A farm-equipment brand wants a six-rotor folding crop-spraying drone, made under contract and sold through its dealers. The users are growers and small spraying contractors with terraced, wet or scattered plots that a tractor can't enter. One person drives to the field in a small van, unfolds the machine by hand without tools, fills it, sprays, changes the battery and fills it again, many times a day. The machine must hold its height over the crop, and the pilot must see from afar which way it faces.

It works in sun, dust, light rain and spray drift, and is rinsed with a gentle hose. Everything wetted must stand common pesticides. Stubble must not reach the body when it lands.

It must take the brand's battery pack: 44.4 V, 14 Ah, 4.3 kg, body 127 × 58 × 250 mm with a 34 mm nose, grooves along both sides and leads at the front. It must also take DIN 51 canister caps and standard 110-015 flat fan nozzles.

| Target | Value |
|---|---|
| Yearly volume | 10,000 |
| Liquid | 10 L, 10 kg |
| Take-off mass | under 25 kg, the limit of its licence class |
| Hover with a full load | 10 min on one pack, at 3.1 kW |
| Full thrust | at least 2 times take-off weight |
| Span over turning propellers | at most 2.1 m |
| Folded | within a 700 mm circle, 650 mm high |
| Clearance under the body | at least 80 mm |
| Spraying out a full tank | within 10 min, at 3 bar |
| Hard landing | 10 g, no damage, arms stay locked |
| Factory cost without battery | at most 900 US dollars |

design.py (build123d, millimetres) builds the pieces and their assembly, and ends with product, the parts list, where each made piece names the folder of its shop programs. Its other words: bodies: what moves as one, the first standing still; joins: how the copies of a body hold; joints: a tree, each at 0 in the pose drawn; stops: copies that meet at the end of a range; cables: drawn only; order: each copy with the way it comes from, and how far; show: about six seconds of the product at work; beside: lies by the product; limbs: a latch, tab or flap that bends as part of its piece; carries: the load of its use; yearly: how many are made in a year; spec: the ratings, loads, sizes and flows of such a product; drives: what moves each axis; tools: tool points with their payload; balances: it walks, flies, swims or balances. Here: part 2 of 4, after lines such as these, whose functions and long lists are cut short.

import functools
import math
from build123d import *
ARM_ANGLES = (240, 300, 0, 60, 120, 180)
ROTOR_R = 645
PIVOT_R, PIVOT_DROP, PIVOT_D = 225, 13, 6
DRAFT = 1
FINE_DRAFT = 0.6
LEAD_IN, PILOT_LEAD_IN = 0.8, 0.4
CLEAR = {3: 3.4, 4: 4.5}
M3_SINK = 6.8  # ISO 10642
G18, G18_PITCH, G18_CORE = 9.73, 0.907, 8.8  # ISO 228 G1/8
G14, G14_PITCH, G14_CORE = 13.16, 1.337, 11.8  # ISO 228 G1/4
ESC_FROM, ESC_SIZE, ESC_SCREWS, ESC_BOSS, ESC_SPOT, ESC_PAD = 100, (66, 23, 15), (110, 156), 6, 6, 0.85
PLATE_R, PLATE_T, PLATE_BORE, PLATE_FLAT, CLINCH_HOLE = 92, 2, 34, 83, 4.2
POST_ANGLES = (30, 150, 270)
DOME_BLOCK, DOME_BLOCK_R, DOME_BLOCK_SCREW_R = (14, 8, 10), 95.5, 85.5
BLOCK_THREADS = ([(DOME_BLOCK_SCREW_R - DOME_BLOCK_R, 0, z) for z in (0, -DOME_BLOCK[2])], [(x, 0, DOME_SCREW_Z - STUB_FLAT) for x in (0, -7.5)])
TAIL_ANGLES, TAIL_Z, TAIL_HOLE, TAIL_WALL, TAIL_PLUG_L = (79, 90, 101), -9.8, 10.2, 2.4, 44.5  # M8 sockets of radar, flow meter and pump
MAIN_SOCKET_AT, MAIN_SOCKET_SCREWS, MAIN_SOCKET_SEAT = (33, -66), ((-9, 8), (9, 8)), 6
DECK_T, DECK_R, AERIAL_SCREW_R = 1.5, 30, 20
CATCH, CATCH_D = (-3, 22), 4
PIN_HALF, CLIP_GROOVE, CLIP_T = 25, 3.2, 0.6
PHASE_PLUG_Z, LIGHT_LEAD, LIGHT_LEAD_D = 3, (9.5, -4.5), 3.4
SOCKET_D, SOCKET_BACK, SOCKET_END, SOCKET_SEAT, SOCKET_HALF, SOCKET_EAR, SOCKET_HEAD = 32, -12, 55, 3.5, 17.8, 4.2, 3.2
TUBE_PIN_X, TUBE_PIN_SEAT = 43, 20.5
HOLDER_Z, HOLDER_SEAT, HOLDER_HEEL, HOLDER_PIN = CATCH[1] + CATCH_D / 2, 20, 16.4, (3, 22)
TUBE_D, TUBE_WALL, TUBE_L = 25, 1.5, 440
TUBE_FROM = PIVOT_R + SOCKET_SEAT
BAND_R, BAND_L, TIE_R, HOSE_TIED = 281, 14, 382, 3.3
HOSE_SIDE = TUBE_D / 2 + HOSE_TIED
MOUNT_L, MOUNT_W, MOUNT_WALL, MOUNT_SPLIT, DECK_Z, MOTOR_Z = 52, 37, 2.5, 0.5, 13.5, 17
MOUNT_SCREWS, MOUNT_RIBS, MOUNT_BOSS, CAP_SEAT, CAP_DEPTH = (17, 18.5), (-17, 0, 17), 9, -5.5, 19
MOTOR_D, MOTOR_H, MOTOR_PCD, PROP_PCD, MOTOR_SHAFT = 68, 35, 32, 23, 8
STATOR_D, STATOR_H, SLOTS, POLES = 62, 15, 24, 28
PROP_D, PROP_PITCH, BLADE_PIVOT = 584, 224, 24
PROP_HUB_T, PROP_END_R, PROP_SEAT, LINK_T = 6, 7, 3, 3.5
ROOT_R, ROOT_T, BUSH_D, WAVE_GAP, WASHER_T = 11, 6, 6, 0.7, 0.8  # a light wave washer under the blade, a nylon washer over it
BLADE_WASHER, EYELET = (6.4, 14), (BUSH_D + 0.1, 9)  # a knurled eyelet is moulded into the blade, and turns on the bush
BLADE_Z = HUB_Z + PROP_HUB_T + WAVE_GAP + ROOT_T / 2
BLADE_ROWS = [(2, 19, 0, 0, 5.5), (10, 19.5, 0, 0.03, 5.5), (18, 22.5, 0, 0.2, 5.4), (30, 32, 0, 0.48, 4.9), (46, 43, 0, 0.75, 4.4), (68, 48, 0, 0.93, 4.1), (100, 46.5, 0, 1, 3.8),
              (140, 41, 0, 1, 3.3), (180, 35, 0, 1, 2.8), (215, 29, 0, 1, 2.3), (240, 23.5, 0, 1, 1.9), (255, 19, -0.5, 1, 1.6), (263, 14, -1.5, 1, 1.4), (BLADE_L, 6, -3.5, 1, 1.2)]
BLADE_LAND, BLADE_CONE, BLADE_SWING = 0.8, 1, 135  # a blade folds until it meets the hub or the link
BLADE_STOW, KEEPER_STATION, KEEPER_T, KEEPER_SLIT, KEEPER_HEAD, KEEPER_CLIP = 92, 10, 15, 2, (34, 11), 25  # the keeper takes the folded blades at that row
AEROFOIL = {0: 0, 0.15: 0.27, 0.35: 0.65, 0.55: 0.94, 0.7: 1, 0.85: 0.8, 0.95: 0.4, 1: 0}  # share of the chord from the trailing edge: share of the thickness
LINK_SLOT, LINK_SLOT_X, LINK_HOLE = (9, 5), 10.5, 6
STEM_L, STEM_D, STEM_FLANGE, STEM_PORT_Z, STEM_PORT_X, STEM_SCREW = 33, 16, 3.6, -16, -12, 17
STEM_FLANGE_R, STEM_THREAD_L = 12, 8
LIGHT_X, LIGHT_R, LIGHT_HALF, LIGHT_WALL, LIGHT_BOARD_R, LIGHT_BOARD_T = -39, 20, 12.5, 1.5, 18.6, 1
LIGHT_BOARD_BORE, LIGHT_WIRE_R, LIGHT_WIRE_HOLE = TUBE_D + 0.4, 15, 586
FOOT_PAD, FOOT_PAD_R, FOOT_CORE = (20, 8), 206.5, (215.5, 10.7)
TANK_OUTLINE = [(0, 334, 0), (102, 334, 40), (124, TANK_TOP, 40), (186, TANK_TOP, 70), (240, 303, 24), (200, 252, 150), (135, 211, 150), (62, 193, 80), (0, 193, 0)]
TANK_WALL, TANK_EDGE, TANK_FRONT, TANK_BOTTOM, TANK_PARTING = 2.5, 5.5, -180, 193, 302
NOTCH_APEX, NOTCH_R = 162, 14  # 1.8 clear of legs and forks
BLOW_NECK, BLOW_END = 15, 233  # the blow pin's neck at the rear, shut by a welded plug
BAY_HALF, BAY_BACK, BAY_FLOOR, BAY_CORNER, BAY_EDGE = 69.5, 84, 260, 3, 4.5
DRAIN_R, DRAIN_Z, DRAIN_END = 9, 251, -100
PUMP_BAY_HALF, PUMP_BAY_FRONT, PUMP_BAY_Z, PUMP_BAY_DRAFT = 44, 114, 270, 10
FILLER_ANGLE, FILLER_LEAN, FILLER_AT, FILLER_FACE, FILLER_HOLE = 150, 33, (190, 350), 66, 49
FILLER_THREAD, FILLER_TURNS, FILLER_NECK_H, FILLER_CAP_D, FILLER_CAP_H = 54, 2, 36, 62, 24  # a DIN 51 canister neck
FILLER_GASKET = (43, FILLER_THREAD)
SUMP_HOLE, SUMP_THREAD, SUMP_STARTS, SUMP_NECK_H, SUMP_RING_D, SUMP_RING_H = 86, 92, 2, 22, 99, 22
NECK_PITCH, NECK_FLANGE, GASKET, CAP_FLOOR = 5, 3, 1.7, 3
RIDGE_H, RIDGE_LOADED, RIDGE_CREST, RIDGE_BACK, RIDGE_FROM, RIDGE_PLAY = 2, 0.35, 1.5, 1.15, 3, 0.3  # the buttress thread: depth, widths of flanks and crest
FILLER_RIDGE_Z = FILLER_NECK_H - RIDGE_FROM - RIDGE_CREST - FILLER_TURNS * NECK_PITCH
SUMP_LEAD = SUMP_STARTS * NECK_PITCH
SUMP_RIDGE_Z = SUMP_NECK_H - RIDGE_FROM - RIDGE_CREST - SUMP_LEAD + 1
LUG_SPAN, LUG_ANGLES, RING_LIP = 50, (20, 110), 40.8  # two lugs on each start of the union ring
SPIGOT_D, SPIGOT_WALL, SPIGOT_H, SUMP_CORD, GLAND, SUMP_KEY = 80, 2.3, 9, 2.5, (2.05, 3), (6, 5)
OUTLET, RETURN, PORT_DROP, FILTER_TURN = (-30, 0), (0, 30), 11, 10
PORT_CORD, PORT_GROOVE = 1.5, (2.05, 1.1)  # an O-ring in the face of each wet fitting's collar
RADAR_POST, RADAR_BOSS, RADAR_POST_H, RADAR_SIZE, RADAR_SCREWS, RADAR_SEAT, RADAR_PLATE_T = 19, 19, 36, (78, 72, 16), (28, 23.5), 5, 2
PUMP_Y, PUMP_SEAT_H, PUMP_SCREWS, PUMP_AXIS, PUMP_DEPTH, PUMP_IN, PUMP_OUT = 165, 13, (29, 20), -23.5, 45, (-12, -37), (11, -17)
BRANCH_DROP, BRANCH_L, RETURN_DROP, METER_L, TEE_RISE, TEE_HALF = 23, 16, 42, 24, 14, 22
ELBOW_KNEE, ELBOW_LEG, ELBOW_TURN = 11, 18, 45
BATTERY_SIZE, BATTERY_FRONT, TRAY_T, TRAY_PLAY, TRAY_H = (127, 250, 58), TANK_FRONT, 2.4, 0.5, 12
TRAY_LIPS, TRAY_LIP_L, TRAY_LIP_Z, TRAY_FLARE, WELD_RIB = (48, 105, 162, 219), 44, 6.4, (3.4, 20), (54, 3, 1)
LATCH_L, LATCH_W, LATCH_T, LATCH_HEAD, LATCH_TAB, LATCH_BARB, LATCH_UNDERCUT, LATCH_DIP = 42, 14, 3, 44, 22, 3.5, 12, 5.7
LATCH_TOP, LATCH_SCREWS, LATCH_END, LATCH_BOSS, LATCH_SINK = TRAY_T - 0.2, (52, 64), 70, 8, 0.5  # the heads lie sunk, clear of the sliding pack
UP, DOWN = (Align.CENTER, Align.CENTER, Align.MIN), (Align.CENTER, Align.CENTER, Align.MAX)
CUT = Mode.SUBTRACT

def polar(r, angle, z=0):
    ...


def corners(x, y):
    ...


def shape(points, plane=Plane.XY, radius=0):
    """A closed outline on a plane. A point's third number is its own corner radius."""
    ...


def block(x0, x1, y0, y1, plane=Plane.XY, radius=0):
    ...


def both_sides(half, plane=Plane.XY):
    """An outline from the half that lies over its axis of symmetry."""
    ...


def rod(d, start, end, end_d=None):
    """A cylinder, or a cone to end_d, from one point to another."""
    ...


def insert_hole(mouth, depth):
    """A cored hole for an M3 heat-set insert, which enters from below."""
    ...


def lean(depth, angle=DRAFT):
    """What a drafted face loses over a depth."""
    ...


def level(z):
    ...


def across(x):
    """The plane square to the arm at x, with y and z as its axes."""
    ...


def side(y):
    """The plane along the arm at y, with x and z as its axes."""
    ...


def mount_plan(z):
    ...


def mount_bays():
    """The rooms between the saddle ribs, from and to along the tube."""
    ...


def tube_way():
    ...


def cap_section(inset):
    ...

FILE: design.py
def cap_room():
    inner = MOUNT_W / 2 - MOUNT_WALL
    with BuildPart() as room:
        for a, b in mount_bays():
            extrude(block(a, b, -inner, inner, level(-MOUNT_SPLIT)), -CAP_DEPTH, taper=FINE_DRAFT)
        extrude(cap_section(MOUNT_WALL), 80, mode=Mode.INTERSECT)
        add([rod(MOUNT_BOSS - 0.4, (x, y, 0), (x, y, -CAP_DEPTH), MOUNT_BOSS + 0.2) for x, y in corners(*MOUNT_SCREWS)], mode=CUT)
        add([rod(6, (x, 0, -11), (x, 0, -CAP_DEPTH), 6.4) for x in (STEM_SCREW, -STEM_SCREW)], mode=CUT)
        add(tube_way())
    return room.part


def make_mount_cap():
    with BuildPart() as cap:
        extrude(mount_plan(-MOUNT_SPLIT), -CAP_DEPTH, taper=DRAFT)
        extrude(cap_section(0), 80, mode=Mode.INTERSECT)
        add(cap_room(), mode=CUT)
        for x, y in corners(*MOUNT_SCREWS):
            add([rod(CLEAR[3], (x, y, 0), (x, y, -10)), rod(6, (x, y, CAP_SEAT), (x, y, -CAP_DEPTH), 6.4)], mode=CUT)
        add([rod(2.4, (x, 0, -20), (x, 0, -10)) for x in (STEM_SCREW, -STEM_SCREW)], mode=CUT)
    return cap.part


def stem_ports(d):
    return [rod(d, (0, 0, -STEM_L), (0, 0, STEM_THREAD_L - STEM_L)), rod(d, (STEM_PORT_X, 0, STEM_PORT_Z), (STEM_PORT_X + STEM_THREAD_L, 0, STEM_PORT_Z))]


def stem_cores():
    """The upright and the level passage."""
    return [rod(G18_CORE - 0.4, (0, 0, -STEM_L), (0, 0, -STEM_FLANGE - 1), G18_CORE - 1.1), rod(G18_CORE - 0.4, (STEM_PORT_X, 0, STEM_PORT_Z), (0, 0, STEM_PORT_Z), G18_CORE - 1.4)]


def stem_pocket():
    return extrude(block(STEM_PORT_X + 2.4, -6, -5, 5, radius=1), STEM_PORT_Z + 7.6, taper=DRAFT, mode=Mode.PRIVATE)


def stem_moulding():
    with BuildPart() as stem:
        with BuildSketch():
            SlotOverall(2 * STEM_SCREW + 9, 12)
            Circle(STEM_FLANGE_R)
        extrude(amount=-STEM_FLANGE, taper=DRAFT)
        add(rod(STEM_D + 0.6, (0, 0, -1), (0, 0, -STEM_L), STEM_D - 0.6))
        for a in (0, 90, 270):  # ribs
            turn = Plane.XY.rotated((0, 0, a))
            loft([block(5, 11.5, -1.5, 1.5, turn.offset(-1)), block(5, 7.2, -1, 1, turn.offset(3 - STEM_L))])
        extrude(shape([(-7.8, 0), (-7.5, STEM_PORT_Z - 7.5, 7), (7.5, STEM_PORT_Z - 7.5, 7), (7.8, 0)], across(STEM_PORT_X)), -STEM_PORT_X)
        add([*stem_cores(), stem_pocket()], mode=CUT)
        add([rod(3.2, (x, 0, 1), (x, 0, -5)) for x in (STEM_SCREW, -STEM_SCREW)], mode=CUT)
    return stem.part


def make_nozzle_stem():
    with BuildPart() as stem:
        add(stem_moulding())
        add(stem_ports(G18), mode=CUT)
        add([rod(G18_CORE, (0, 0, -STEM_L), (0, 0, 12 - STEM_L)), rod(G18_CORE, (STEM_PORT_X, 0, STEM_PORT_Z), (STEM_PORT_X + 11, 0, STEM_PORT_Z))], mode=CUT)
    return stem.part


def make_lens_cap():
    """The outer half of the ring light; the two halves shut the board in between their rims."""
    bore, seat = TUBE_D / 2 + 0.05, LIGHT_BOARD_R + 0.1
    with BuildPart() as lens:
        revolve(shape([(seat, 0), (LIGHT_R, 0), (LIGHT_R - 0.8, LIGHT_HALF, 4), (bore, LIGHT_HALF), (bore, LIGHT_HALF - LIGHT_WALL), (LIGHT_R - 0.8 - LIGHT_WALL, LIGHT_HALF - LIGHT_WALL, 1),
                       (seat - 0.5, LIGHT_BOARD_T / 2), (seat, LIGHT_BOARD_T / 2)], Plane.XZ), Axis.Z)
    return lens.part


def make_light_lens():
    with BuildPart() as lens:
        add(make_lens_cap())
        with Locations((0, -LIGHT_WIRE_R, LIGHT_HALF)):
            Cylinder(LIGHT_LEAD_D / 2, 6, mode=CUT)  # the lead is glued in
    return lens.part


def make_light_board():
    with BuildPart() as board:
        Cylinder(LIGHT_BOARD_R, LIGHT_BOARD_T, align=UP)
        Cylinder(LIGHT_BOARD_BORE / 2, LIGHT_BOARD_T, align=UP, mode=CUT)
    return board.part


def hub_outline():
    with BuildSketch() as outline:
        SlotCenterToCenter(2 * BLADE_PIVOT, 2 * PROP_END_R)
    return outline.sketch


def make_propeller_hub():
    """Its two screws are reached through the link's slots."""
    with BuildPart() as hub:
        extrude(hub_outline(), PROP_HUB_T)
        with Locations(Plane.XY.rotated((180, 0, 0))):
            CounterSinkHole(MOTOR_SHAFT / 2 + 0.01, MOTOR_SHAFT / 2 + PILOT_LEAD_IN, counter_sink_angle=90)  # pilot on the motor's shaft
        with Locations((0, 0, PROP_HUB_T)):
            with PolarLocations(PROP_PCD / 2, 2):
                CounterBoreHole(CLEAR[3] / 2, 3, PROP_HUB_T - PROP_SEAT)
            with PolarLocations(BLADE_PIVOT, 2):
                Hole(2)
    return hub.part


def link_outline():
    with BuildSketch() as outline:
        with Locations((BLADE_PIVOT, 0), (-BLADE_PIVOT, 0)):
            Circle(PROP_END_R)
        with BuildLine():
            for way in (1, -1):
                ThreePointArc((-BLADE_PIVOT, way * 4), (0, way * 7), (BLADE_PIVOT, way * 4))
                Line((way * BLADE_PIVOT, -4), (way * BLADE_PIVOT, 4))
        make_face()
        fillet([v for v in outline.vertices() if 15 < abs(v.X) < BLADE_PIVOT and abs(v.Y) > 1], 4)
    return outline.sketch


def make_propeller_link():
    with BuildPart() as link:
        with BuildSketch():
            add(link_outline())
            Circle(LINK_HOLE / 2, mode=CUT)
            with Locations((LINK_SLOT_X, 0), (-LINK_SLOT_X, 0)):
                SlotOverall(*LINK_SLOT, mode=CUT)
        extrude(amount=LINK_T)
        with Locations((BLADE_PIVOT, 0, LINK_T), (-BLADE_PIVOT, 0, LINK_T)):
            CounterSinkHole(CLEAR[4] / 2, 4.5, counter_sink_angle=90)  # ISO 10642 M4
    return link.part


def blade_lines(row, hand):
    """Upper and lower line of one station, trailing edge first. hand is 1 for a rotor that turns anticlockwise."""
    s, chord, sweep, share, thick = row
    slope, camber = share * PROP_PITCH / (2 * math.pi * (s + BLADE_PIVOT)), 0.035 * chord * share
    lines = []
    for way in (1, -1):
        line = []
        for u, full in AEROFOIL.items():
            y = sweep + chord * (u - 0.5)
            line.append((s, hand * y, lean(s - BLADE_ROWS[0][0], BLADE_CONE) + slope * y + camber * (4 * u * (1 - u) - 0.5) + way * (BLADE_LAND + (thick - BLADE_LAND) * full) / 2))
        lines.append(line)
    return lines


def blade_section(row, hand):
    upper, lower = blade_lines(row, hand)
    spots = list(AEROFOIL)
    return Face(Wire([Edge.make_spline(upper, parameters=spots), Edge.make_line(upper[-1], lower[-1]), Edge.make_spline(lower[::-1], parameters=[1 - u for u in spots[::-1]]), Edge.make_line(lower[0], upper[0])]))


@functools.cache
def blade(hand):
    """At 6000 rpm it pulls with 1.7 kN, which is 22 MPa across the eye and 50 at the eyelet's edge; in hover, 21 there."""
    with BuildPart() as part:
        loft([blade_section(row, hand) for row in BLADE_ROWS])
        with BuildSketch():
            Circle(ROOT_R)
        extrude(amount=ROOT_T / 2, both=True, taper=DRAFT)
        Cylinder(EYELET[1] / 2, 10, mode=CUT)
    return part.part


def make_blade_ccw():
    return blade(1)


def make_blade_cw():
    with BuildPart() as part:
        add(blade(1))
        mirror(about=Plane.XZ, mode=Mode.REPLACE)
    return part.part


def keeper_slits():
    """Where the two blades of an anticlockwise rotor lie when they are folded along the tube; turned round, the keeper suits a clockwise one."""
    s, chord, *_ = BLADE_ROWS[KEEPER_STATION]
    y, z = BLADE_PIVOT - s * math.sin(math.radians(BLADE_STOW - 90)), BLADE_Z + lean(s, BLADE_CONE)
    pitch = math.degrees(math.atan(PROP_PITCH / (2 * math.pi * (s + BLADE_PIVOT))))
    return [((way * y, z), -pitch, chord) for way in (1, -1)]


def make_blade_keeper():
    """Foam: it is slid over the folded blades' tips and pressed on to the tube, and stays behind when the machine flies. z runs along the tube."""
    (_, high), (wide, deep), clip, throat = keeper_slits()[0][0], KEEPER_HEAD, KEEPER_CLIP, TUBE_D / 2 - 3
    with BuildPart() as keeper:
        extrude(shape([(way * x, y, r) for way in (1, -1) for x, y, r in ((throat, -10, 2), (throat + 4, -17, 2), (clip, -17, 6), (clip, 12, 12), (clip - 9, 32, 25), (wide, high - deep, 8), (wide, high + deep, 8))[::way]] + [(0, 0, 0)]),
                KEEPER_T / 2, both=True, taper=DRAFT)
        for way in (1, -1):
            add(rod(TUBE_D - 1, (0, 0, 0), (0, 0, way * KEEPER_T / 2), TUBE_D - 0.7), mode=CUT)
            for at, angle, long, width in [((0, 0), 0, 2 * HOSE_SIDE + 6, 6), *[(*slit, KEEPER_SLIT) for slit in keeper_slits()]]:  # room for a hose on either side, and the blades' slits
                with BuildSketch():
                    with Locations(at):
                        SlotOverall(long, width, rotation=angle)
                extrude(amount=way * KEEPER_T / 2, taper=-3, mode=CUT)
    return keeper.part


# ---------------------------------------------------------------- tank


def filler_place():
    """The tank's filler face: z points out along the neck."""
    out = Vector(polar(1, FILLER_ANGLE))
    tilt = math.radians(FILLER_LEAN)
    return Plane(polar(FILLER_AT[0], FILLER_ANGLE, FILLER_AT[1]), x_dir=polar(1, FILLER_ANGLE - 90), z_dir=out * math.sin(tilt) + Vector(0, 0, math.cos(tilt)))


def sharp_edges(part):
    """Edges where two faces meet at an angle."""
    faces = {}
    for face in part.faces():
        for edge in face.edges():
            faces.setdefault(edge, []).append(face)
    return [e for e, two in faces.items() if len(two) == 2 and two[0].normal_at(e @ 0.5).get_angle(two[1].normal_at(e @ 0.5)) > 5]


def bay_room(inset=0.0):
    """The battery's bay, with the groove in its floor that drains it and lets the latch dip."""
    half = BAY_HALF + inset
    with BuildPart() as bay:
        extrude(block(-half, half, -260, BAY_BACK + inset, level(BAY_FLOOR - inset), BAY_CORNER + 5 + inset), 100, taper=-FINE_DRAFT)
        fillet(bay.edges().group_by(Axis.Z)[0], BAY_CORNER + inset)
        with BuildSketch(level(DRAIN_Z - inset)):
            SlotCenterPoint((0, -170), (0, DRAIN_END), 2 * (DRAIN_R + inset))
        extrude(amount=12)
        fillet(bay.edges().group_by(Axis.Z)[0], 5 + inset)
        fillet([e for e in sharp_edges(bay.part) if (e @ 0.5).Z < BAY_FLOOR + 1], BAY_EDGE + 0.2 - inset)
    return bay.part


def filler_boss(inset=0.0):
    """The shoulder that carries the filler neck; it flares downward, so that it draws from the upper mould."""
    with BuildPart() as boss:
        with BuildSketch(filler_place().offset(-inset)):
            with Locations((0, 0.37 * inset)):  # keeps the wall even on the leaning face's high and low side
                Circle(FILLER_FACE / 2 - 0.85 * inset)
        with BuildSketch(Plane(polar(FILLER_AT[0] - 10, FILLER_ANGLE, 312), x_dir=polar(1, FILLER_ANGLE - 90), z_dir=(0, 0, 1))):
            Circle(40 - inset)
        loft()
        fillet(boss.faces().filter_by(GeomType.PLANE).sort_by(Axis.Z)[-1].edges(), 4 - inset)
    return boss.part


@functools.cache
def tank_body(inset=0.0):
    """The tank's outside, or with an inset of one wall the room within."""
    with BuildSketch() as lens:
        add(shape([*TANK_OUTLINE[1:-1], (-50, TANK_BOTTOM), (-50, TANK_OUTLINE[0][1])]))
        if inset:
            offset(amount=-inset)
        split(bisect_by=Plane.YZ)
    with BuildPart() as tank:
        revolve(Plane.XZ.rotated((0, 0, 90)) * lens.sketch, Axis.Z)
        for a in ARM_ANGLES:  # a notch for each leg and folded arm
            apex, (far, wide, _) = NOTCH_APEX - 2 * inset, polar(110, 30)
            extrude(shape([(apex, 0, NOTCH_R + inset), (apex + far, -wide), (apex + far, wide)], level(180).rotated((0, 0, a))), 200, mode=CUT)
        half, front, corner = NOTCH_APEX / 2 - inset, TANK_FRONT + inset, TANK_EDGE + 1.5 - inset
        extrude(shape([(-90, -250), (90, -250), (90, front + 10), (half, front + 10), (half, front, corner), (-half, front, corner), (-half, front + 10), (-90, front + 10)], level(180)), 200, mode=CUT)
        with BuildPart(mode=CUT) as pump_bay:
            extrude(block(-PUMP_BAY_HALF - inset, PUMP_BAY_HALF + inset, PUMP_BAY_FRONT - inset, 260, level(PUMP_BAY_Z + inset), 10 + inset), -100, taper=-PUMP_BAY_DRAFT)
            fillet(pump_bay.edges().group_by(Axis.Z)[-1], 6 + inset)
        fillet(sharp_edges(tank.part), TANK_EDGE - inset)
        add(bay_room(inset), mode=CUT)
        fillet(sharp_edges(tank.part), BAY_EDGE - inset)
        add([filler_boss(inset), rod(BLOW_NECK - 2 * inset, (0, BLOW_END - 15, TANK_PARTING), (0, BLOW_END + inset, TANK_PARTING))])
        fillet([e for e in sharp_edges(tank.part) if e.center().Y < BLOW_END - 0.1], 0.6 + inset)
    return tank.part


def make_tank():
    with BuildPart() as tank:
        add(tank_body())
        add(tank_body(TANK_WALL), mode=CUT)
        with Locations(filler_place()):
            Cylinder(FILLER_HOLE / 2, 8, mode=CUT)
        mouth, inside = SUMP_HOLE / 2, TANK_BOTTOM + TANK_WALL  # the wall rolls into the sump's opening
        revolve(shape([(0, TANK_BOTTOM - 2), (mouth, TANK_BOTTOM - 2), (mouth, inside + 0.05, TANK_WALL + 0.7), (mouth + 5, inside + 0.05), (0, inside + 3)], Plane.XZ), Axis.Z, mode=CUT)
    return tank.part


def helical(section, lead, start, span):
    """A section, as radius and height at angle 0, swept round z from a start angle through a span."""
    r, z = section[0]
    with BuildPart(mode=Mode.PRIVATE) as ridge:
        sweep(shape(section, Plane.XZ), Helix(lead, lead * span / 360, r, (0, 0, z), mode=Mode.PRIVATE), is_frenet=True)
    return Pos(0, 0, lead * start / 360) * Rot(0, 0, start) * ridge.part


def neck_ridge(d, z):
    """Section of a neck's thread, whose loaded flank looks down and leaves the crest at z. Its foot is sunk into the neck."""
    foot = d / 2 - 1.2 * RIDGE_H
    return [(foot, z - 1.2 * RIDGE_LOADED), (d / 2, z), (d / 2, z + RIDGE_CREST), (foot, z + RIDGE_CREST + 1.2 * RIDGE_BACK)]


def cap_ridge(d, z):
    """Section of the thread that bears under that flank."""
    wall, crest = d / 2 + RIDGE_PLAY, d / 2 + RIDGE_PLAY - RIDGE_H
    high = z - 0.05 + RIDGE_LOADED * RIDGE_PLAY / RIDGE_H
    low = high - RIDGE_LOADED - RIDGE_CREST
    return [(wall + 0.6, high), (wall, high), (crest, high - RIDGE_LOADED), (crest, low), (wall, low - RIDGE_BACK), (wall + 0.6, low - RIDGE_BACK)]


def filler_bore():
    top = FILLER_THREAD - 2 * RIDGE_H - 6
    return rod(top + 2.4, (0, 0, -TANK_WALL), (0, 0, FILLER_NECK_H), top)


def make_filler_neck():
    """Welded to the tank on z = 0, where its bead melts away. A blow mould that opens one way can't form it"""
    root, spigot = FILLER_THREAD / 2 - RIDGE_H, FILLER_HOLE / 2 - 0.1
    with BuildPart() as neck:
        revolve(shape([(0, -TANK_WALL), (spigot - 0.1, -TANK_WALL), (spigot, 0), (root + 4.3, 0), (root + 4.3, NECK_FLANGE - 0.5), (root + 1.8, NECK_FLANGE), (root, FILLER_RIDGE_Z - 5), (root, FILLER_NECK_H), (0, FILLER_NECK_H)], Plane.XZ), Axis.Z)
        add([helical(neck_ridge(FILLER_THREAD, FILLER_RIDGE_Z), NECK_PITCH, 360 * turn, 360) for turn in range(FILLER_TURNS)])
        add(filler_bore(), mode=CUT)
    return neck.part


def sump_bore():
    """The bore, the gland of the cap's O-ring with its lead-in, and the key that clocks the cap."""
    r, gland, (wide, deep) = SPIGOT_D / 2 + 0.25, SPIGOT_D / 2 + GLAND[0], SUMP_KEY
    with BuildPart() as bore:
        revolve(shape([(0, -TANK_WALL), (r - lean(SUMP_NECK_H, FINE_DRAFT), -TANK_WALL), (r, SUMP_NECK_H - GLAND[1]), (gland - 0.02, SUMP_NECK_H - GLAND[1]), (gland + 0.02, SUMP_NECK_H - 0.9), (gland + 0.5, SUMP_NECK_H),
                       (0, SUMP_NECK_H)], Plane.XZ), Axis.Z)
        extrude(block(r - SPIGOT_WALL, gland, -wide / 2, wide / 2, level(-TANK_WALL)), SUMP_NECK_H + TANK_WALL - deep, taper=FINE_DRAFT, mode=CUT)
    return bore.part


def make_sump_neck():
    """Hot-plate welded to the tank on z = 0, in a jig that clocks its key"""
    root, spigot = SUMP_THREAD / 2 - RIDGE_H, SUMP_HOLE / 2 - 0.1
    with BuildPart() as neck:
        revolve(shape([(0, -TANK_WALL), (spigot - 0.1, -TANK_WALL), (spigot, 0), (root + 5, 0), (root + 5, NECK_FLANGE - 0.3), (root, NECK_FLANGE), (root, SUMP_NECK_H), (0, SUMP_NECK_H)], Plane.XZ), Axis.Z)
        with PolarLocations(0, SUMP_STARTS):
            add(helical(neck_ridge(SUMP_THREAD, SUMP_RIDGE_Z), SUMP_LEAD, 0, 360))
        add(sump_bore(), mode=CUT)
    return neck.part


def ring_windows():
    """The rooms between the ring's lugs and its lip, which open through the lip and drain it."""
    _, (wall, top), crest, *_ = cap_ridge(SUMP_THREAD, SUMP_RIDGE_Z)
    section = [(wall + 0.2, top), (wall, top), crest, (crest[0] - 0.3, top + SUMP_RING_H), (wall + 0.5, top + SUMP_RING_H)]
    return [Rot(0, 0, 180 * start) * helical(section, SUMP_LEAD, a, LUG_SPAN) for a in LUG_ANGLES for start in range(SUMP_STARTS)]


def ring_room():
    lip = SUMP_NECK_H + CAP_FLOOR
    wall = SUMP_THREAD / 2 + RIDGE_PLAY
    return rod(2 * wall - 0.2, (0, 0, lip), (0, 0, lip + CAP_FLOOR - SUMP_RING_H), 2 * wall + 0.2)


def make_sump_ring():
    """The union ring, drawn as it sits on the neck. One turn by hand frees the cap, which doesn't turn; it tightens on a hard stop and squeezes nothing."""
    end = SUMP_NECK_H + 2 * CAP_FLOOR
    with BuildPart() as ring:
        add(rod(SUMP_RING_D, (0, 0, end - SUMP_RING_H), (0, 0, end), SUMP_RING_D - 2 * lean(SUMP_RING_H, FINE_DRAFT)))
        fillet(ring.edges().sort_by(Axis.Z)[-1], 1.5)
        add([ring_room(), rod(2 * RING_LIP, (0, 0, SUMP_NECK_H), (0, 0, end))], mode=CUT)
        with PolarLocations(0, SUMP_STARTS):
            add([helical(cap_ridge(SUMP_THREAD, SUMP_RIDGE_Z), SUMP_LEAD, a, LUG_SPAN) for a in LUG_ANGLES])
        add(ring_windows(), mode=CUT)
    return ring.part


def sump_cap_moulding():
    """A plate whose spigot carries a radial O-ring. A notch takes the neck's key, so that hoses, filter and radar always point the same way."""
    spigot, (wide, deep) = SPIGOT_D / 2, SUMP_KEY
    with BuildPart() as cap:
        Cylinder(SUMP_THREAD / 2 - RIDGE_H, CAP_FLOOR, align=UP)
        revolve(shape([(spigot - SPIGOT_WALL, CAP_FLOOR), (spigot + 0.02, CAP_FLOOR), (spigot - 0.08, CAP_FLOOR + SPIGOT_H - LEAD_IN), (spigot - LEAD_IN, CAP_FLOOR + SPIGOT_H), (spigot - SPIGOT_WALL + 0.2, CAP_FLOOR + SPIGOT_H)], Plane.XZ), Axis.Z)
        extrude(block(spigot - 5, spigot + 2, -wide / 2 - 0.1, wide / 2 + 0.1, level(CAP_FLOOR + deep - 0.5)), SPIGOT_H, taper=-5, mode=CUT)
        for a in range(45, 360, 90):  # the radar's bosses, each with a rib toward the middle
            extrude(block(4, RADAR_POST * math.sqrt(2), -1.3, 1.3, Plane.XY.rotated((0, 0, a))), 1 - RADAR_BOSS, taper=DRAFT)
        for x, y in corners(RADAR_POST, RADAR_POST):
            add(rod(10.4, (x, y, 0), (x, y, -RADAR_BOSS), 9.6))
            add(insert_hole((x, y, -RADAR_BOSS), RADAR_BOSS - 1), mode=CUT)
        for at, core, boss in ((OUTLET, G14_CORE, 20), (RETURN, G18_CORE, 17)):
            add(rod(boss, (*at, 0), (*at, -PORT_DROP), boss - 0.4))
            add(rod(core - 0.3, (*at, CAP_FLOOR), (*at, -PORT_DROP), core - 0.6), mode=CUT)
    return cap.part


def make_sump_cap():
    with BuildPart() as cap:
        add(sump_cap_moulding())
        add([rod(d, (*at, CAP_FLOOR), (*at, -PORT_DROP)) for at, d in ((OUTLET, G14), (RETURN, G18))], mode=CUT)
    return cap.part


def make_filler_gasket():
    """It springs in behind the cap's thread."""
    return make_ring(*FILLER_GASKET, 2)


def radar_plate_outline():
    x, y = RADAR_SCREWS
    return [(sx * u, sy * v, r) for sx, sy, way in ((1, 1, 1), (-1, 1, -1), (-1, -1, 1), (1, -1, -1)) for u, v, r in ((x - 1, y - 12, 4), (x + 6, y - 6, 3), (x + 6, y + 6, 4), (x - 6, y + 6, 3), (x - 12, y, 4))[::way]]


def radar_plate_holes():
    return [(CLEAR[3], at) for at in corners(RADAR_POST, RADAR_POST) + corners(*RADAR_SCREWS)] + [(20, (0, 0))]


def make_radar_plate():
    with BuildPart() as plate:
        extrude(shape(radar_plate_outline()), RADAR_PLATE_T)
        for d, at in radar_plate_holes():
            with Locations(at):
                Cylinder(d / 2, 10, mode=CUT)
    return plate.part

def make_pump_seat():
    """Welded under the tank, so that no screw passes the tank's wall."""
    x, y = PUMP_SCREWS
    with BuildPart() as seat:
        extrude(block(-x - 6, x + 6, -y - 6, y + 6, radius=6), -2.5, taper=DRAFT)
        extrude(block(-x + 8, x - 8, -y + 7, y - 7, radius=4), -2.5, taper=-DRAFT, mode=CUT)
        for at in corners(x, y):
            add(rod(9, (*at, -2), (*at, -PUMP_SEAT_H), 8.6))
            add(rod(2.7, (*at, -1.2), (*at, -PUMP_SEAT_H), 2.9), mode=CUT)
    return seat.part


def lip_cores(high=TRAY_LIP_Z):
    """The rooms under the tray's lips, which open through its floor."""
    half = BATTERY_SIZE[0] / 2 + TRAY_PLAY
    return [extrude(block(way * (half - 4), way * (half + 0.13), y - TRAY_LIP_L / 2 - 1, y + TRAY_LIP_L / 2 + 1), high, taper=FINE_DRAFT, mode=Mode.PRIVATE) for y in TRAY_LIPS for way in (1, -1)]


def tray_plan(grow, z, front):
    """The room for the pack, flared at its mouth; with grow, the tray's outside."""
    half, (flare, deep) = BATTERY_SIZE[0] / 2 + TRAY_PLAY + grow, TRAY_FLARE
    wide = flare * (1 - front / deep) - grow / 3
    return shape([(way * x, y) for way in (1, -1) for x, y in ((half + wide, front), (half, deep), (half, BATTERY_SIZE[1] + 0.1 + grow))[::way]], level(z))


def latch_bed():
    """The room for the latch and its two inserts, from above."""
    bed = LATCH_TOP - LATCH_T
    room = extrude(block(-LATCH_W / 2 - 0.3, LATCH_W / 2 + 0.3, -1, LATCH_END + 0.3, level(bed)), LATCH_T + 1, taper=-DRAFT, mode=Mode.PRIVATE)
    return room + [rod(4.02, (0, y, bed), (0, y, bed - LATCH_BOSS), 3.88) for y in LATCH_SCREWS]


def make_battery_tray():
    """y = 0 is the battery's face. Flared walls lead the pack in and pointed lips hold it down. Its two ribs are hot-plate welded to the bay's floor."""
    half, (rib_x, rib_w, rib_h), bed = BATTERY_SIZE[0] / 2 + TRAY_PLAY, WELD_RIB, LATCH_TOP - LATCH_T
    with BuildPart() as tray:
        extrude(tray_plan(TRAY_T, 0, 0), TRAY_H, taper=FINE_DRAFT)
        extrude(tray_plan(0, TRAY_T, -2), TRAY_H, taper=-FINE_DRAFT, mode=CUT)
        for way in (1, -1):
            for y in TRAY_LIPS:
                near, far, top = y - TRAY_LIP_L / 2, y + TRAY_LIP_L / 2, TRAY_LIP_Z + TRAY_T
                with BuildPart():
                    extrude(shape([(near, TRAY_LIP_Z + 0.9), (near + 5, TRAY_LIP_Z), (far - 5, TRAY_LIP_Z), (far, TRAY_LIP_Z + 0.9), (far, top - 0.9), (far - 5, top), (near + 5, top), (near, top - 0.9)], across(0)), half + 1, dir=(way, 0, 0))
                    extrude(shape([(way * x, v) for x, v in ((half + 1, near - 2), (half - 2.8, near + 6), (half - 2.8, far - 6), (half + 1, far + 2))]), TRAY_H, mode=Mode.INTERSECT)
            extrude(block(way * (rib_x - rib_w / 2), way * (rib_x + rib_w / 2), 8, BATTERY_SIZE[1] - 4), -rib_h)
            for y0, y1, inner in ((14, 117, 17), (133, 234, 8)):
                extrude(block(way * inner, way * 48, y0, y1, radius=8), TRAY_T, mode=CUT)
        add(lip_cores(), mode=CUT)
        extrude(block(0.2 - DRAIN_R, DRAIN_R - 0.2, LATCH_L, LATCH_END + 2), bed - TRAY_T, taper=DRAFT)  # the latch's saddle hangs in the bay's drain
        add([rod(8, (0, y, bed), (0, y, bed - LATCH_BOSS), 7.6) for y in LATCH_SCREWS])
        add(latch_bed(), mode=CUT)
    return tray.part


def latch_moulding():
    face, barb, low = -0.65, TRAY_T + LATCH_BARB, LATCH_TOP - LATCH_T
    foot, tip = (face + lean(z - LATCH_TOP, LATCH_UNDERCUT) for z in (low, barb))
    with BuildPart() as latch:
        extrude(shape([(foot, low), (tip, barb), (tip - 2, barb, 1), (-12, low - 0.2, 4), (-LATCH_TAB, low - 0.2, 0.8), (-LATCH_TAB, low - 2.6, 0.8), (-11, low - 2.6, 4), (foot - 4.5, low + 0.3, 1), (foot - 3, low, 1)], across(0)),
                LATCH_HEAD / 2, both=True, taper=FINE_DRAFT)
        extrude(block(foot - 2, LATCH_END, low, LATCH_TOP, across(0)), LATCH_W / 2, both=True, taper=FINE_DRAFT)
    return latch.part


def make_battery_latch():
    """Its barb leans over the pack's foot, so that a pull draws it shut: 10 g is 420 N. A finger presses the tab down with 6 to 9 N."""
    with BuildPart() as latch:
        add(latch_moulding())
        with Locations(*[(0, y, LATCH_TOP) for y in LATCH_SCREWS]):
            CounterSinkHole(CLEAR[3] / 2, M3_SINK / 2 + LATCH_SINK, counter_sink_angle=90)
    return latch.part


# ---------------------------------------------------------------- bought units


def make_arm_tube():
    with BuildPart() as tube:
        add(rod(TUBE_D, (0, 0, 0), (TUBE_L, 0, 0)))
        add(rod(TUBE_D - 2 * TUBE_WALL, (0, 0, 0), (TUBE_L, 0, 0)), mode=CUT)
        add([rod(d, (x, 0, 0), (x, 0, TUBE_D)) for d, x in ((4.1, TUBE_PIN_X - SOCKET_SEAT), (4, ROTOR_R - TUBE_FROM))], mode=CUT)
        with BuildSketch():
            with Locations((LIGHT_WIRE_HOLE - TUBE_FROM, 0)):
                SlotOverall(12, 4)  # drain, and way out for a light's lead
        extrude(amount=-TUBE_D, mode=CUT)
    return tube.part


def make_number_band():
    with BuildPart() as band:
        add(rod(TUBE_D + 2, (0, 0, 0), (BAND_L, 0, 0)))
        add(rod(TUBE_D, (0, 0, 0), (BAND_L, 0, 0)), mode=CUT)
    return band.part


def make_hose_tie():
    with BuildPart() as tie:
        for grow, mode in ((1.3, Mode.ADD), (0, CUT)):
            with BuildSketch(across(-2.4)) as loop:
                Circle(TUBE_D / 2 + grow)
                with Locations((HOSE_SIDE, 0)):
                    Circle(HOSE_TIED + grow)
                add(shape([polar(TUBE_D / 2 + grow, 54), polar(TUBE_D / 2 + grow, -54), *[(HOSE_SIDE + x, y) for x, y, _ in (polar(HOSE_TIED + grow, -54), polar(HOSE_TIED + grow, 54))]]))
            extrude(loop.sketch, 4.8, mode=mode)
        with Locations((0, -TUBE_D / 2 - 2.6, 0)):
            Box(7, 4, 6)
    return tie.part


def make_motor_base():
    with BuildPart() as base:
        revolve(shape([(8, 0), (22, 0), (32, 6), (32, 7), (11, 7), (11, 28), (8, 28), (8, 23), (6.5, 23), (6.5, 7), (8, 7)], Plane.XZ), Axis.Z)
        extrude(block(25, 35, -6, 6), 7, mode=CUT)  # the leads leave here
        with PolarLocations(MOTOR_PCD / 2, 4, 45):
            Cylinder(2, 6, align=UP, mode=CUT)
    return base.part


def make_motor_stator():
    with BuildPart() as stator:
        with Locations((0, 0, 10)):
            Cylinder(STATOR_D / 2, STATOR_H, align=UP)
        with Locations((0, 0, 7.6)):
            Cylinder(STATOR_D / 2 - 1.5, STATOR_H + 4.8, align=UP)
            Cylinder(20, 2.4, align=UP, mode=CUT)
        with Locations((0, 0, 10 + STATOR_H)):
            Cylinder(20, 3, align=UP, mode=CUT)
        with PolarLocations(STATOR_D / 2 - 5, SLOTS):
            Box(12, 1.4, 60, mode=CUT)
        Cylinder(11, 60, mode=CUT)
    return stator.part


def make_motor_bearing():
    """688, 8 x 16 x 5."""
    with BuildPart() as bearing:
        revolve(shape([(4.02, 0), (5.2, 0), (5.2, 0.4), (6.8, 0.4), (6.8, 0), (8, 0), (8, 5), (6.8, 5), (6.8, 4.6), (5.2, 4.6), (5.2, 5), (4.02, 5)], Plane.XZ), Axis.Z)
    return bearing.part


def make_motor_bell():
    r = MOTOR_D / 2
    with BuildPart() as bell:
        revolve(shape([(0, 0.8), (5, 0.8), (5, 1.95), (MOTOR_SHAFT / 2, 1.95), (MOTOR_SHAFT / 2, 28.05), (5, 28.05), (5, 28.6), (15, 28.6), (17, 32), (r - 1.3, 32), (r - 1.3, 7.5), (r - 0.4, 7.5), (r, 8), (r, 28),
                       (r - 0.5, 28.3), (r - 0.5, 29), (r, 29.3), (r, 33), (r - 1, 34), (16, MOTOR_H), (MOTOR_SHAFT / 2, MOTOR_H), (MOTOR_SHAFT / 2, MOTOR_H + 3.5), (3.5, MOTOR_H + 4), (0, MOTOR_H + 4)], Plane.XZ), Axis.Z)
        with Locations((0, 0, 10 + STATOR_H / 2)):
            with PolarLocations(r - 1.9, POLES):
                Box(1.6, 5.4, STATOR_H)  # magnets
        with Locations((0, 0, 30.9)):
            with PolarLocations(r, 8, 22.5):
                Box(8, 19, 1.8, mode=CUT)  # cooling slots
        with Locations((0, 0, MOTOR_H)):
            with PolarLocations(PROP_PCD / 2, 4):
                Cylinder(1.5, 5.8, align=DOWN, mode=CUT)
    return bell.part


def make_speed_controller():
    long, wide, high = ESC_SIZE
    with BuildPart() as esc:
        extrude(shape([(-wide / 2, ESC_PAD), (wide / 2, ESC_PAD), (wide / 2, ESC_PAD + high), (-wide / 2, ESC_PAD + high)], across(ESC_FROM), 1.5), long)
        add([rod(8, (ESC_FROM + 1, y, high + 2), (ESC_FROM + 21, y, high + 2)) for y in (-6.5, 6.5)])  # capacitors
        for x in ESC_SCREWS:
            add(rod(ESC_BOSS, (x, 0, 0), (x, 0, 2)))
            add(rod(3, (x, 0, 0), (x, 0, 6.5)), mode=CUT)
    return esc.part


def xt60_section(inset, x):
    y, z = 7.75 - inset, 4.2 - inset
    return shape([(-y, -z), (y - 2.4, -z), (y, 2.4 - z), (y, z - 2.4), (y - 2.4, z), (-y, z)], across(x))


def make_xt60_socket():
    with BuildPart() as socket:
        extrude(xt60_section(0, -17), 17)
        extrude(xt60_section(1, -8), 8, mode=CUT)
    return socket.part


def make_xt60_plug():
    with BuildPart() as plug:
        extrude(xt60_section(0, 0), 12)
        extrude(xt60_section(0.98, -7.5), 7.5)
    return plug.part


def cable_socket(d, face):
    """Its collar lies on the stub's seal, at x = 0, and takes the push of the plug."""
    with BuildPart() as socket:
        add([rod(d, (face - 16, 0, 0), (face, 0, 0)), rod(d + 1.6, (0, 0, 0), (2, 0, 0))])
        add(rod(d - 2, (face - 7, 0, 0), (face, 0, 0)), mode=CUT)
    return socket.part


def cable_plug(d, face, grip):
    with BuildPart() as plug:
        add([rod(d, (face, 0, 0), (face + grip, 0, 0)), rod(d - 1.96, (face - 6.5, 0, 0), (face, 0, 0))])
        chamfer(plug.edges().sort_by(Axis.X)[-1], 0.8)
    return plug.part


def make_tail_socket():
    """M8 panel socket, IEC 61076-2-104; its sealed flange lies behind the wall, on z = 0."""
    with BuildPart() as socket:
        revolve(shape([(0, -10), (2.5, -10), (2.5, -7), (5, -7), (5, -2), (6.5, -2), (6.5, 0), (5, 0), (5, 7.6), (4.6, 8), (4, 8), (4, 1), (2.7, 1), (2.7, 7.5), (0, 7.5)], Plane.XZ), Axis.Z)
    return socket.part


def make_tail_nut():
    with BuildPart() as nut:
        extrude(hexagon(12), 2.5)
        Cylinder(5, 10, mode=CUT)
    return nut.part


def make_tail_plug():
    with BuildPart() as plug:
        revolve(shape([(2.8, 1.5), (4, 1.5), (4, 8), (5, 8), (5, 12.5), (6.25, 13.5), (6.25, 30), (3.5, TAIL_PLUG_L), (0, TAIL_PLUG_L), (0, 7.6), (2.8, 7.6)], Plane.XZ), Axis.Z)
    return plug.part


def make_dome_block():
    """It hangs under z = 0, with its outer face on x = 0."""
    long, wide, high = DOME_BLOCK
    with BuildPart() as cube:
        extrude(block(-long, 0, -wide / 2, wide / 2), -high)
        add([rod(3, *ends) for ends in BLOCK_THREADS], mode=CUT)
    return cube.part


def make_main_socket():
    with BuildPart() as socket:
        extrude(block(-13, 13, -13, 0, side(-8), 2), 22, dir=(0, 1, 0))
        extrude(block(-10, 10, -11.5, -5.5, side(-8), 2), 12, dir=(0, 1, 0), mode=CUT)
        for at in MAIN_SOCKET_SCREWS:
            add([rod(CLEAR[3], (*at, 0), (*at, -13)), rod(6.2, (*at, -MAIN_SOCKET_SEAT), (*at, -13))], mode=CUT)
    return socket.part


def make_main_plug():
    with BuildPart() as plug:
        extrude(block(-12, 12, -12.5, -0.8, side(-8), 3), 36, dir=(0, -1, 0))
        extrude(block(-10.02, 10.02, -11.52, -5.48, side(-8), 2), 11.5, dir=(0, 1, 0))
    return plug.part


def make_aerial():
    with BuildPart() as aerial:
        Cylinder(27, 15, align=UP)
        fillet(aerial.edges().sort_by(Axis.Z)[-1], 5)
        add([rod(3, polar(AERIAL_SCREW_R, a), polar(AERIAL_SCREW_R, a, 6)) for a in POST_ANGLES], mode=CUT)
    return aerial.part


def make_receiver():
    with BuildPart() as receiver:
        extrude(block(-15, 15, -9.5, 9.5, radius=2), -9)
    return receiver.part


def make_radar():
    wide, deep, high = RADAR_SIZE
    with BuildPart() as radar:
        extrude(block(-wide / 2, wide / 2, -deep / 2, deep / 2, radius=7), -high)
        fillet(radar.edges().group_by(Axis.Z)[0], 2.5)
        for at in corners(*RADAR_SCREWS):
            add([rod(CLEAR[3], (*at, 0), (*at, -high)), rod(6.4, (*at, -RADAR_SEAT), (*at, -high))], mode=CUT)
        add([rod(7, (*at, 0), (*at, -2.5)) for at in corners(RADAR_POST, RADAR_POST)], mode=CUT)
    return radar.part


def make_battery():
    wide, long, high = BATTERY_SIZE
    with BuildPart() as pack:
        extrude(block(-wide / 2, wide / 2, 0, high, side(0), 2), long, dir=(0, 1, 0))
        extrude(shape([(-wide / 2 + 1, 1), (-wide / 2 + 1, -34, 7), (wide / 2 - 1, -34, 7), (wide / 2 - 1, 1)], level(12)), 31)  # nose with the gauge
        fillet([e for e in pack.edges() if e.center().Y < -5 and (e.bounding_box().size.Z < 0.1) and e.length < 200 and abs(e.center().Y + 34) < 4 or e.bounding_box().size.Z < 0.1 and -20 < e.center().Y < -5], 2)
        for way in (1, -1):
            low, top = TRAY_LIP_Z - TRAY_T - 0.3, TRAY_LIP_Z + 0.8
            extrude(shape([(8, low), (long - 14, low), (long + 1, low - 2.6), (long + 1, top + 3), (long - 14, top), (8, top)], across(way * (wide / 2 - 2.8))), 4, dir=(way, 0, 0), mode=CUT)  # grooves for the tray's lips, flared
            extrude(shape([(way * (wide / 2 - 2), long), (way * wide / 2, long - 5), (way * wide / 2, long)]), high, mode=CUT)
            extrude(block(way * 51, way * 60, 2, 24, level(high), 2), 9)  # lugs of the carrying strap
        extrude(shape([(0, 0), (lean(8, LATCH_UNDERCUT), 8), (0, 8)], across(0)), LATCH_HEAD / 2 + 2, both=True, mode=CUT)  # the foot that the latch hooks over
        extrude(block(-11, 13, 49, 54, side(0), 1), 0.6, dir=(0, 1, 0), mode=CUT)
        add(rod(8, (-30, -33, 27), (-30, -35, 27)))  # button
        for x in (-19, -12, -5, 2, 16, 23, 30):  # charge and health lamps
            extrude(block(x - 0.9, x + 0.9, 24.5, 29.5, side(-34)), 0.8, dir=(0, 1, 0), mode=CUT)
    return pack.part


def make_pump_case():
    x, y = PUMP_SCREWS
    with BuildPart() as pump:
        extrude(block(-x - 6, x + 6, -y - 6, y + 6, radius=5), -3)
        extrude(block(-23, 23, -PUMP_DEPTH, -2, side(-50), 3), 44, dir=(0, 1, 0))
        add(rod(42, (0, -7, PUMP_AXIS), (0, 52, PUMP_AXIS)))
        add([rod(27, (0, 4, PUMP_AXIS), (0, 44, PUMP_AXIS)), rod(5.05, (0, -14, PUMP_AXIS), (0, 52, PUMP_AXIS)), rod(17, (0, -14, PUMP_AXIS), (0, -4, PUMP_AXIS))], mode=CUT)
        add([rod(4, (*at, 1), (*at, -4)) for at in corners(x, y)] + [rod(G14, (*at, -PUMP_DEPTH), (*at, 9 - PUMP_DEPTH)) for at in (PUMP_IN, PUMP_OUT)], mode=CUT)
    return pump.part


def make_pump_rotor():
    with BuildPart() as rotor:
        add([rod(26, (0, 4.1, PUMP_AXIS), (0, 43.9, PUMP_AXIS)), rod(5, (0, -13, PUMP_AXIS), (0, 48, PUMP_AXIS)), rod(12, (0, -13, PUMP_AXIS + 1.5), (0, -5, PUMP_AXIS + 1.5))])
    return rotor.part


def threaded_end(d, long, flats, high, sealed=True):
    """A male pipe thread that points to -z, under a hexagon that stands on z = 0; a sealed one has a collar with a groove for an O-ring."""
    with BuildPart() as end:
        extrude(hexagon(flats), high)
        if sealed:
            Cylinder(d / 2 + PORT_GROOVE[0] + 0.7, PORT_GROOVE[1] + 0.7, align=UP)
            add(make_ring(d, d + 2 * PORT_GROOVE[0], PORT_GROOVE[1]), mode=CUT)
        Cylinder(d / 2, long, align=DOWN)
        chamfer(end.edges().sort_by(Axis.Z)[0], 0.5)
    return end.part


def push_in(thread, long, flats, body, high, tube):
    with BuildPart() as fitting:
        add(threaded_end(thread, long, flats, 5))
        add([rod(body, (0, 0, 5), (0, 0, high - 2.5)), rod(tube + 4, (0, 0, 5), (0, 0, high))])
        Cylinder(tube * 0.375, 60, mode=CUT)
        add(rod(tube + 0.2, (0, 0, 2), (0, 0, high)), mode=CUT)
    return fitting.part


def make_stem_fitting():
    """A swivel elbow of 45 degrees, which leads the hose round the foot when the arm is folded."""
    knee = Vector(0, 0, ELBOW_KNEE)
    way = Vector(0, 0, 1).rotate(Axis.Y, ELBOW_TURN)
    with BuildPart() as elbow:
        add(threaded_end(G18, 6, 14, 5))
        add([rod(11.4, (0, 0, 5), knee), rod(11.4, knee, knee + way * (ELBOW_LEG - 2.5)), rod(10, knee, knee + way * ELBOW_LEG)])
        with Locations(knee):
            Sphere(6)
            Sphere(3.4, mode=CUT)
        add([rod(4.5, (0, 0, -6), knee), rod(6.2, knee, knee + way * ELBOW_LEG)], mode=CUT)
    return elbow.part


def make_suction_fitting():
    return push_in(G14, 7, 17, 16.8, 24, 10)


def make_return_elbow():
    with BuildPart() as elbow:
        add(threaded_end(G18, 6, 14, 5))
        add([rod(12, (0, 0, 5), (0, 0, 14)), rod(12.8, (-6.4, 0, 14), (18.5, 0, 14)), rod(10, (18.5, 0, 14), (21, 0, 14))])
        add([rod(4.2, (0, 0, -6), (0, 0, 14)), rod(6.2, (-3, 0, 14), (21, 0, 14))], mode=CUT)
    return elbow.part


def make_flow_meter():
    """It lies behind the agitator's branch, and so counts only what is sprayed."""
    with BuildPart() as meter:
        add(threaded_end(G14, 7, 17, 4))
        add([rod(18, (0, 0, 4), (0, 0, METER_L)), rod(16, (0, 0, 13), (15, 0, 13))])
        add([rod(6, (0, 0, -7), (0, 0, METER_L)), rod(G14, (0, 0, METER_L - 9), (0, 0, METER_L))], mode=CUT)
    return meter.part


def make_manifold():
    """A swivel branch on the pump's outlet: to the side for the nozzles, and straight on through a throttle for the agitator."""
    with BuildPart() as tee:
        add(threaded_end(G14, 7, 17, 5))
        add([rod(15, (0, 0, 5), (0, 0, BRANCH_DROP)), rod(11, (0, 0, BRANCH_DROP), (0, 0, RETURN_DROP)), rod(18, (0, -8, BRANCH_DROP), (0, BRANCH_L, BRANCH_DROP))])
        add([rod(5.5, (0, 0, -7), (0, 0, BRANCH_DROP)), rod(6, (0, -3, BRANCH_DROP), (0, BRANCH_L, BRANCH_DROP)), rod(G14, (0, BRANCH_L - 9, BRANCH_DROP), (0, BRANCH_L, BRANCH_DROP)),
             rod(1, (0, 0, BRANCH_DROP), (0, 0, RETURN_DROP)), rod(6.2, (0, 0, RETURN_DROP - 13), (0, 0, RETURN_DROP))], mode=CUT)
    return tee.part


def make_nozzle_tee():
    with BuildPart() as tee:
        add(threaded_end(G14, 7, 17, 5))
        add([rod(11.6, (0, 0, 5), (0, 0, TEE_RISE)), rod(12, (-TEE_HALF, 0, TEE_RISE), (TEE_HALF, 0, TEE_RISE))])
        add([rod(5.5, (0, 0, -7), (0, 0, TEE_RISE)), rod(6.2, (-TEE_HALF, 0, TEE_RISE), (TEE_HALF, 0, TEE_RISE))], mode=CUT)
    return tee.part


def make_line_filter():
    """The second filter, with its shut-off cock; it hangs from z = 0."""
    with BuildPart() as unit:
        add(threaded_end(G14, 6.5, 18, 7).rotate(Axis.X, 180))
        add([rod(14, (0, 0, -7), (0, 0, -25)), rod(17, (0, 8, -25), (0, -24, -25)), rod(19.5, (0, -12, -25), (0, -19, -25)), rod(13, (0, -21, -25), (0, -33, -35)), rod(15, (7, -33, -35), (-29, -33, -35)), rod(14, (-21, -33, -35), (-21, -12, -35))])
        extrude(block(-43, -23, -38, -32, across(-36), 2), 8)
        add([rod(8, (0, 0, 7), (0, 0, -25)), rod(12, (0, 5, -25), (0, -21, -25)), rod(7, (0, -20, -24), (0, -33, -35)), rod(9, (4, -33, -35), (-26, -33, -35)), rod(8, (-21, -33, -35), (-21, -12, -35)), rod(10.2, (-21, -24, -35), (-21, -12, -35))], mode=CUT)
    return unit.part


def make_strainer():
    with BuildPart() as strainer:
        Cylinder(G14 / 2, 4, align=DOWN)
        Cylinder(7.5, 30, align=UP)
        add([rod(9, (0, 0, -4), (0, 0, 2)), rod(13, (0, 0, 2), (0, 0, 28))], mode=CUT)
        with Locations((0, 0, 15)):
            with PolarLocations(7, 8):
                Box(4, 2, 24, mode=CUT)
    return strainer.part


def make_agitator_jet():
    with BuildPart() as jet:
        add(threaded_end(G18, 4.5, 12, 5, sealed=False))
        add(rod(10, (0, 0, 5), (0, 0, 26), 6))
        Cylinder(1, 60, mode=CUT)
    return jet.part


def make_nozzle_body():
    with BuildPart() as body:
        add(threaded_end(G18, 6, 14, 2))
        add(rod(15, (0, 0, 2), (0, 0, 16)))
        Cylinder(2.5, 60, mode=CUT)
    return body.part


def make_nozzle_cap():
    with BuildPart() as cap:
        revolve(shape([(8.8, 0.5), (11, 0.5), (11, 14), (8.5, 16), (8, 23, 1.5), (4.5, 23), (4.5, 16), (7.5, 16), (7.5, 3), (8.8, 3)], Plane.XZ), Axis.Z)
        for way in (1, -1):  # wings
            extrude(shape([(way * 10, 1), (way * 14.5, 2, 1), (way * 14.5, 18, 1), (way * 8, 17), (way * 8, 14)], Plane.XZ), 1.5, both=True)
    return cap.part


def make_nozzle_tip():
    with BuildPart() as tip:
        add(rod(9, (0, 0, 16), (0, 0, 27)))
        add([rod(4, (0, 0, 16), (0, 0, 24.5)), rod(1, (0, 0, 24), (0, 0, 27))], mode=CUT)
        extrude(block(-5, 5, -0.5, 0.5, level(25.5)), 2, mode=CUT)
    return tip.part


def make_blow_plug():
    with BuildPart() as plug:
        Cylinder(BLOW_NECK / 2, 2, align=UP)
        fillet(plug.edges().sort_by(Axis.Z)[-1], 1)
        Cylinder(BLOW_NECK / 2 - TANK_WALL - 0.1, 3, align=DOWN)
    return plug.part


def make_filler_cap():
    """Drawn as it sits on the neck."""
    top, r = FILLER_NECK_H + GASKET + CAP_FLOOR, FILLER_CAP_D / 2
    with BuildPart() as cap:
        add(rod(2 * r - 1.8, (0, 0, top - FILLER_CAP_H), (0, 0, top), 2 * r - 2.6))
        fillet(cap.edges().sort_by(Axis.Z)[-1], 2)
        add([rod(4.4, polar(r - 1.9, a, top - FILLER_CAP_H), polar(r - 1.9, a, top - 2.5), 3) for a in range(15, 360, 30)])  # grip ribs
        add([rod(FILLER_THREAD + 2 * RIDGE_PLAY + 0.4, (0, 0, 0), (0, 0, top - CAP_FLOOR)), rod(5, (0, 0, 0), (0, 0, top))], mode=CUT)
        add([helical(cap_ridge(FILLER_THREAD, FILLER_RIDGE_Z), NECK_PITCH, 360 * turn, 360) for turn in range(FILLER_TURNS)])
    return cap.part


def make_vent_plug():
    with BuildPart() as plug:
        Cylinder(2.5, CAP_FLOOR, align=UP)
        add(rod(10, (0, 0, CAP_FLOOR), (0, 0, CAP_FLOOR + 2.5)))
        Cylinder(0.75, 20, mode=CUT)
    return plug.part


# ---------------------------------------------------------------- standard parts


def hexagon(flats, z=0):
    with BuildSketch(level(z)) as sketch:
        RegularPolygon(flats / 2, 6, major_radius=False)
    return sketch.sketch


def screw(d, long, head, key, key_z):
    """A shank under a head whose outline is given from its foot upward, with a hexagon socket."""
    with BuildPart() as part:
        revolve(shape([(0, -long), (d * 0.38, -long), (d / 2, d * 0.12 - long), *head, (0, head[-1][1])], Plane.XZ), Axis.Z)
        extrude(hexagon(key, key_z), d, mode=CUT)
    return part.part


def make_socket_screw(d, long):
    r = {3: 2.75, 4: 3.5}[d]
    return screw(d, long, [(d / 2, 0), (r, 0), (r, 0.9 * d), (r - 0.1 * d, d)], {3: 2.5, 4: 3}[d], 0.45 * d)


def make_button_screw(d, long):
    return screw(d, long, [(d / 2, 0), (0.95 * d, 0), (0.95 * d, 0.08 * d), (0.8 * d, 0.32 * d), (0.42 * d, 0.55 * d)], {3: 2, 4: 2.5}[d], 0.15 * d)


def make_countersunk_screw(d, long):
    return screw(d, long, [(d / 2, -0.62 * d), (1.12 * d, 0)], {3: 2, 4: 2.5}[d], -0.45 * d)


def make_tapping_screw(d, long):
    with BuildPart() as part:
        revolve(shape([(0, -long), (0.1 * d, -long), (d / 2, 0.8 * d - long), (d / 2, 0), (0.95 * d, 0), (0.95 * d, 0.48 * d), (0.62 * d, 0.83 * d), (0, 0.83 * d)], Plane.XZ), Axis.Z)
        with Locations((0, 0, 0.83 * d)):
            Box(d, d / 4, 0.9 * d, mode=CUT)
            Box(d / 4, d, 0.9 * d, mode=CUT)
    return part.part


def make_lock_nut():
    with BuildPart() as nut:
        extrude(hexagon(5.5), 2.4)
        add(rod(5.2, (0, 0, 2.4), (0, 0, 4), 4.4))
        Cylinder(1.5, 10, mode=CUT)
    return nut.part


def make_leg_nut():
    with BuildPart() as nut:
        extrude(hexagon(7), 3.2)
        Cylinder(2, 10, mode=CUT)
    return nut.part


def make_eyelet():
    with BuildPart() as eyelet:
        Cylinder(EYELET[1] / 2, ROOT_T)
        Cylinder(EYELET[0] / 2, ROOT_T, mode=CUT)
    return eyelet.part


def make_wave_washer():
    """Squeezed from 1.5 to 0.7 mm, it presses with 40 N: friction then holds a blade with three times the moment of its weight."""
    return make_ring(*BLADE_WASHER, WAVE_GAP + 0.1)


def make_ring(bore, outside, high):
    with BuildPart() as ring:
        Cylinder(outside / 2, high, align=UP)
        Cylinder(bore / 2, high, align=UP, mode=CUT)
    return ring.part


def make_o_ring(bore, cord):
    with BuildPart() as ring:
        Torus((bore + cord) / 2, cord / 2)
    return ring.part


def make_insert(long):
    with BuildPart() as insert:
        Cylinder(2, long, align=DOWN)
        Cylinder(1.5, long, align=DOWN, mode=CUT)
    return insert.part


def make_clinch_nut():
    with BuildPart() as nut:
        revolve(shape([(1.5, -0.9), (CLINCH_HOLE / 2, -0.9), (CLINCH_HOLE / 2, 0), (3.15, 0), (3.15, 1.5), (1.5, 1.5)], Plane.XZ), Axis.Z)
    return nut.part


def make_rubber_foot():
    d, high = FOOT_PAD
    with BuildPart() as foot:
        add(rod(d, (0, 0, 0), (0, 0, -high), d - 3.2))
    return foot.part


def make_standoff(high):
    with BuildPart() as post:
        extrude(hexagon(5.5), high)
        Cylinder(1.5, high, align=UP, mode=CUT)
    return post.part


def make_radar_post():
    with BuildPart() as post:
        Cylinder(4, RADAR_POST_H, align=UP)
        Cylinder(1.5, RADAR_POST_H + 6, align=UP)
        Cylinder(1.5, 8, align=UP, mode=CUT)
    return post.part


def make_catch_pin():
    """z = 0 is under its head; a clip lies in the groove at its other end."""
    r, groove, long = CATCH_D / 2, CLIP_GROOVE / 2, 2 * PIN_HALF + 0.1
    with BuildPart() as pin:
        revolve(shape([(0, 1), (2.7, 1), (3, 0.7), (3, 0), (r, 0), (r, -long), (groove, -long), (groove, -long - CLIP_T - 0.05), (r, -long - CLIP_T - 0.05), (r, -long - 1.7), (r - 0.4, -long - 2.1), (0, -long - 2.1)], Plane.XZ), Axis.Z)
    return pin.part


def make_catch_clip():
    with BuildPart() as clip:
        add(make_ring(CLIP_GROOVE, 7, CLIP_T))
        extrude(both_sides([(0, 1.35), (0.9, 1.35), (4, 1.5)]), CLIP_T, mode=CUT)
    return clip.part


def make_holder_pin():
    """ISO 8750, as it sits in its hole."""
    with BuildPart() as pin:
        Cylinder(HOLDER_PIN[0] / 2, HOLDER_PIN[1])
        chamfer(pin.edges().filter_by(GeomType.CIRCLE), 0.2)
        Cylinder(HOLDER_PIN[0] / 2 - 0.55, HOLDER_PIN[1], mode=CUT)
    return pin.part


def make_pivot_barrel():
    """The female half of a binding post: z = 0 is under its head."""
    long = 2 * PIN_HALF
    with BuildPart() as barrel:
        revolve(shape([(0, 2), (5, 2), (5.5, 1.5), (5.5, 0), (PIVOT_D / 2, 0), (PIVOT_D / 2, 0.4 - long), (PIVOT_D / 2 - 0.4, -long), (2, -long), (2, 13 - long), (0, 13 - long)], Plane.XZ), Axis.Z)
        extrude(hexagon(3, 0.2), 2, mode=CUT)
    return barrel.part


def make_pivot_screw():
    return screw(4, 10, [(2, 0), (5.5, 0), (5.5, 1.5), (5, 2)], 2.5, 0.2)


def make_grommet(hole, bore, outside, flange):
    """For a 2 mm wall whose outer face lies on z = 0."""
    with BuildPart() as grommet:
        revolve(shape([(bore / 2, flange), (outside / 2, flange, 0.8), (outside / 2, 0), (hole / 2, 0), (hole / 2, -2), (outside / 2, -2), (outside / 2, -2 - flange, 0.8), (bore / 2, -2 - flange)], Plane.XZ), Axis.Z)
    return grommet.part
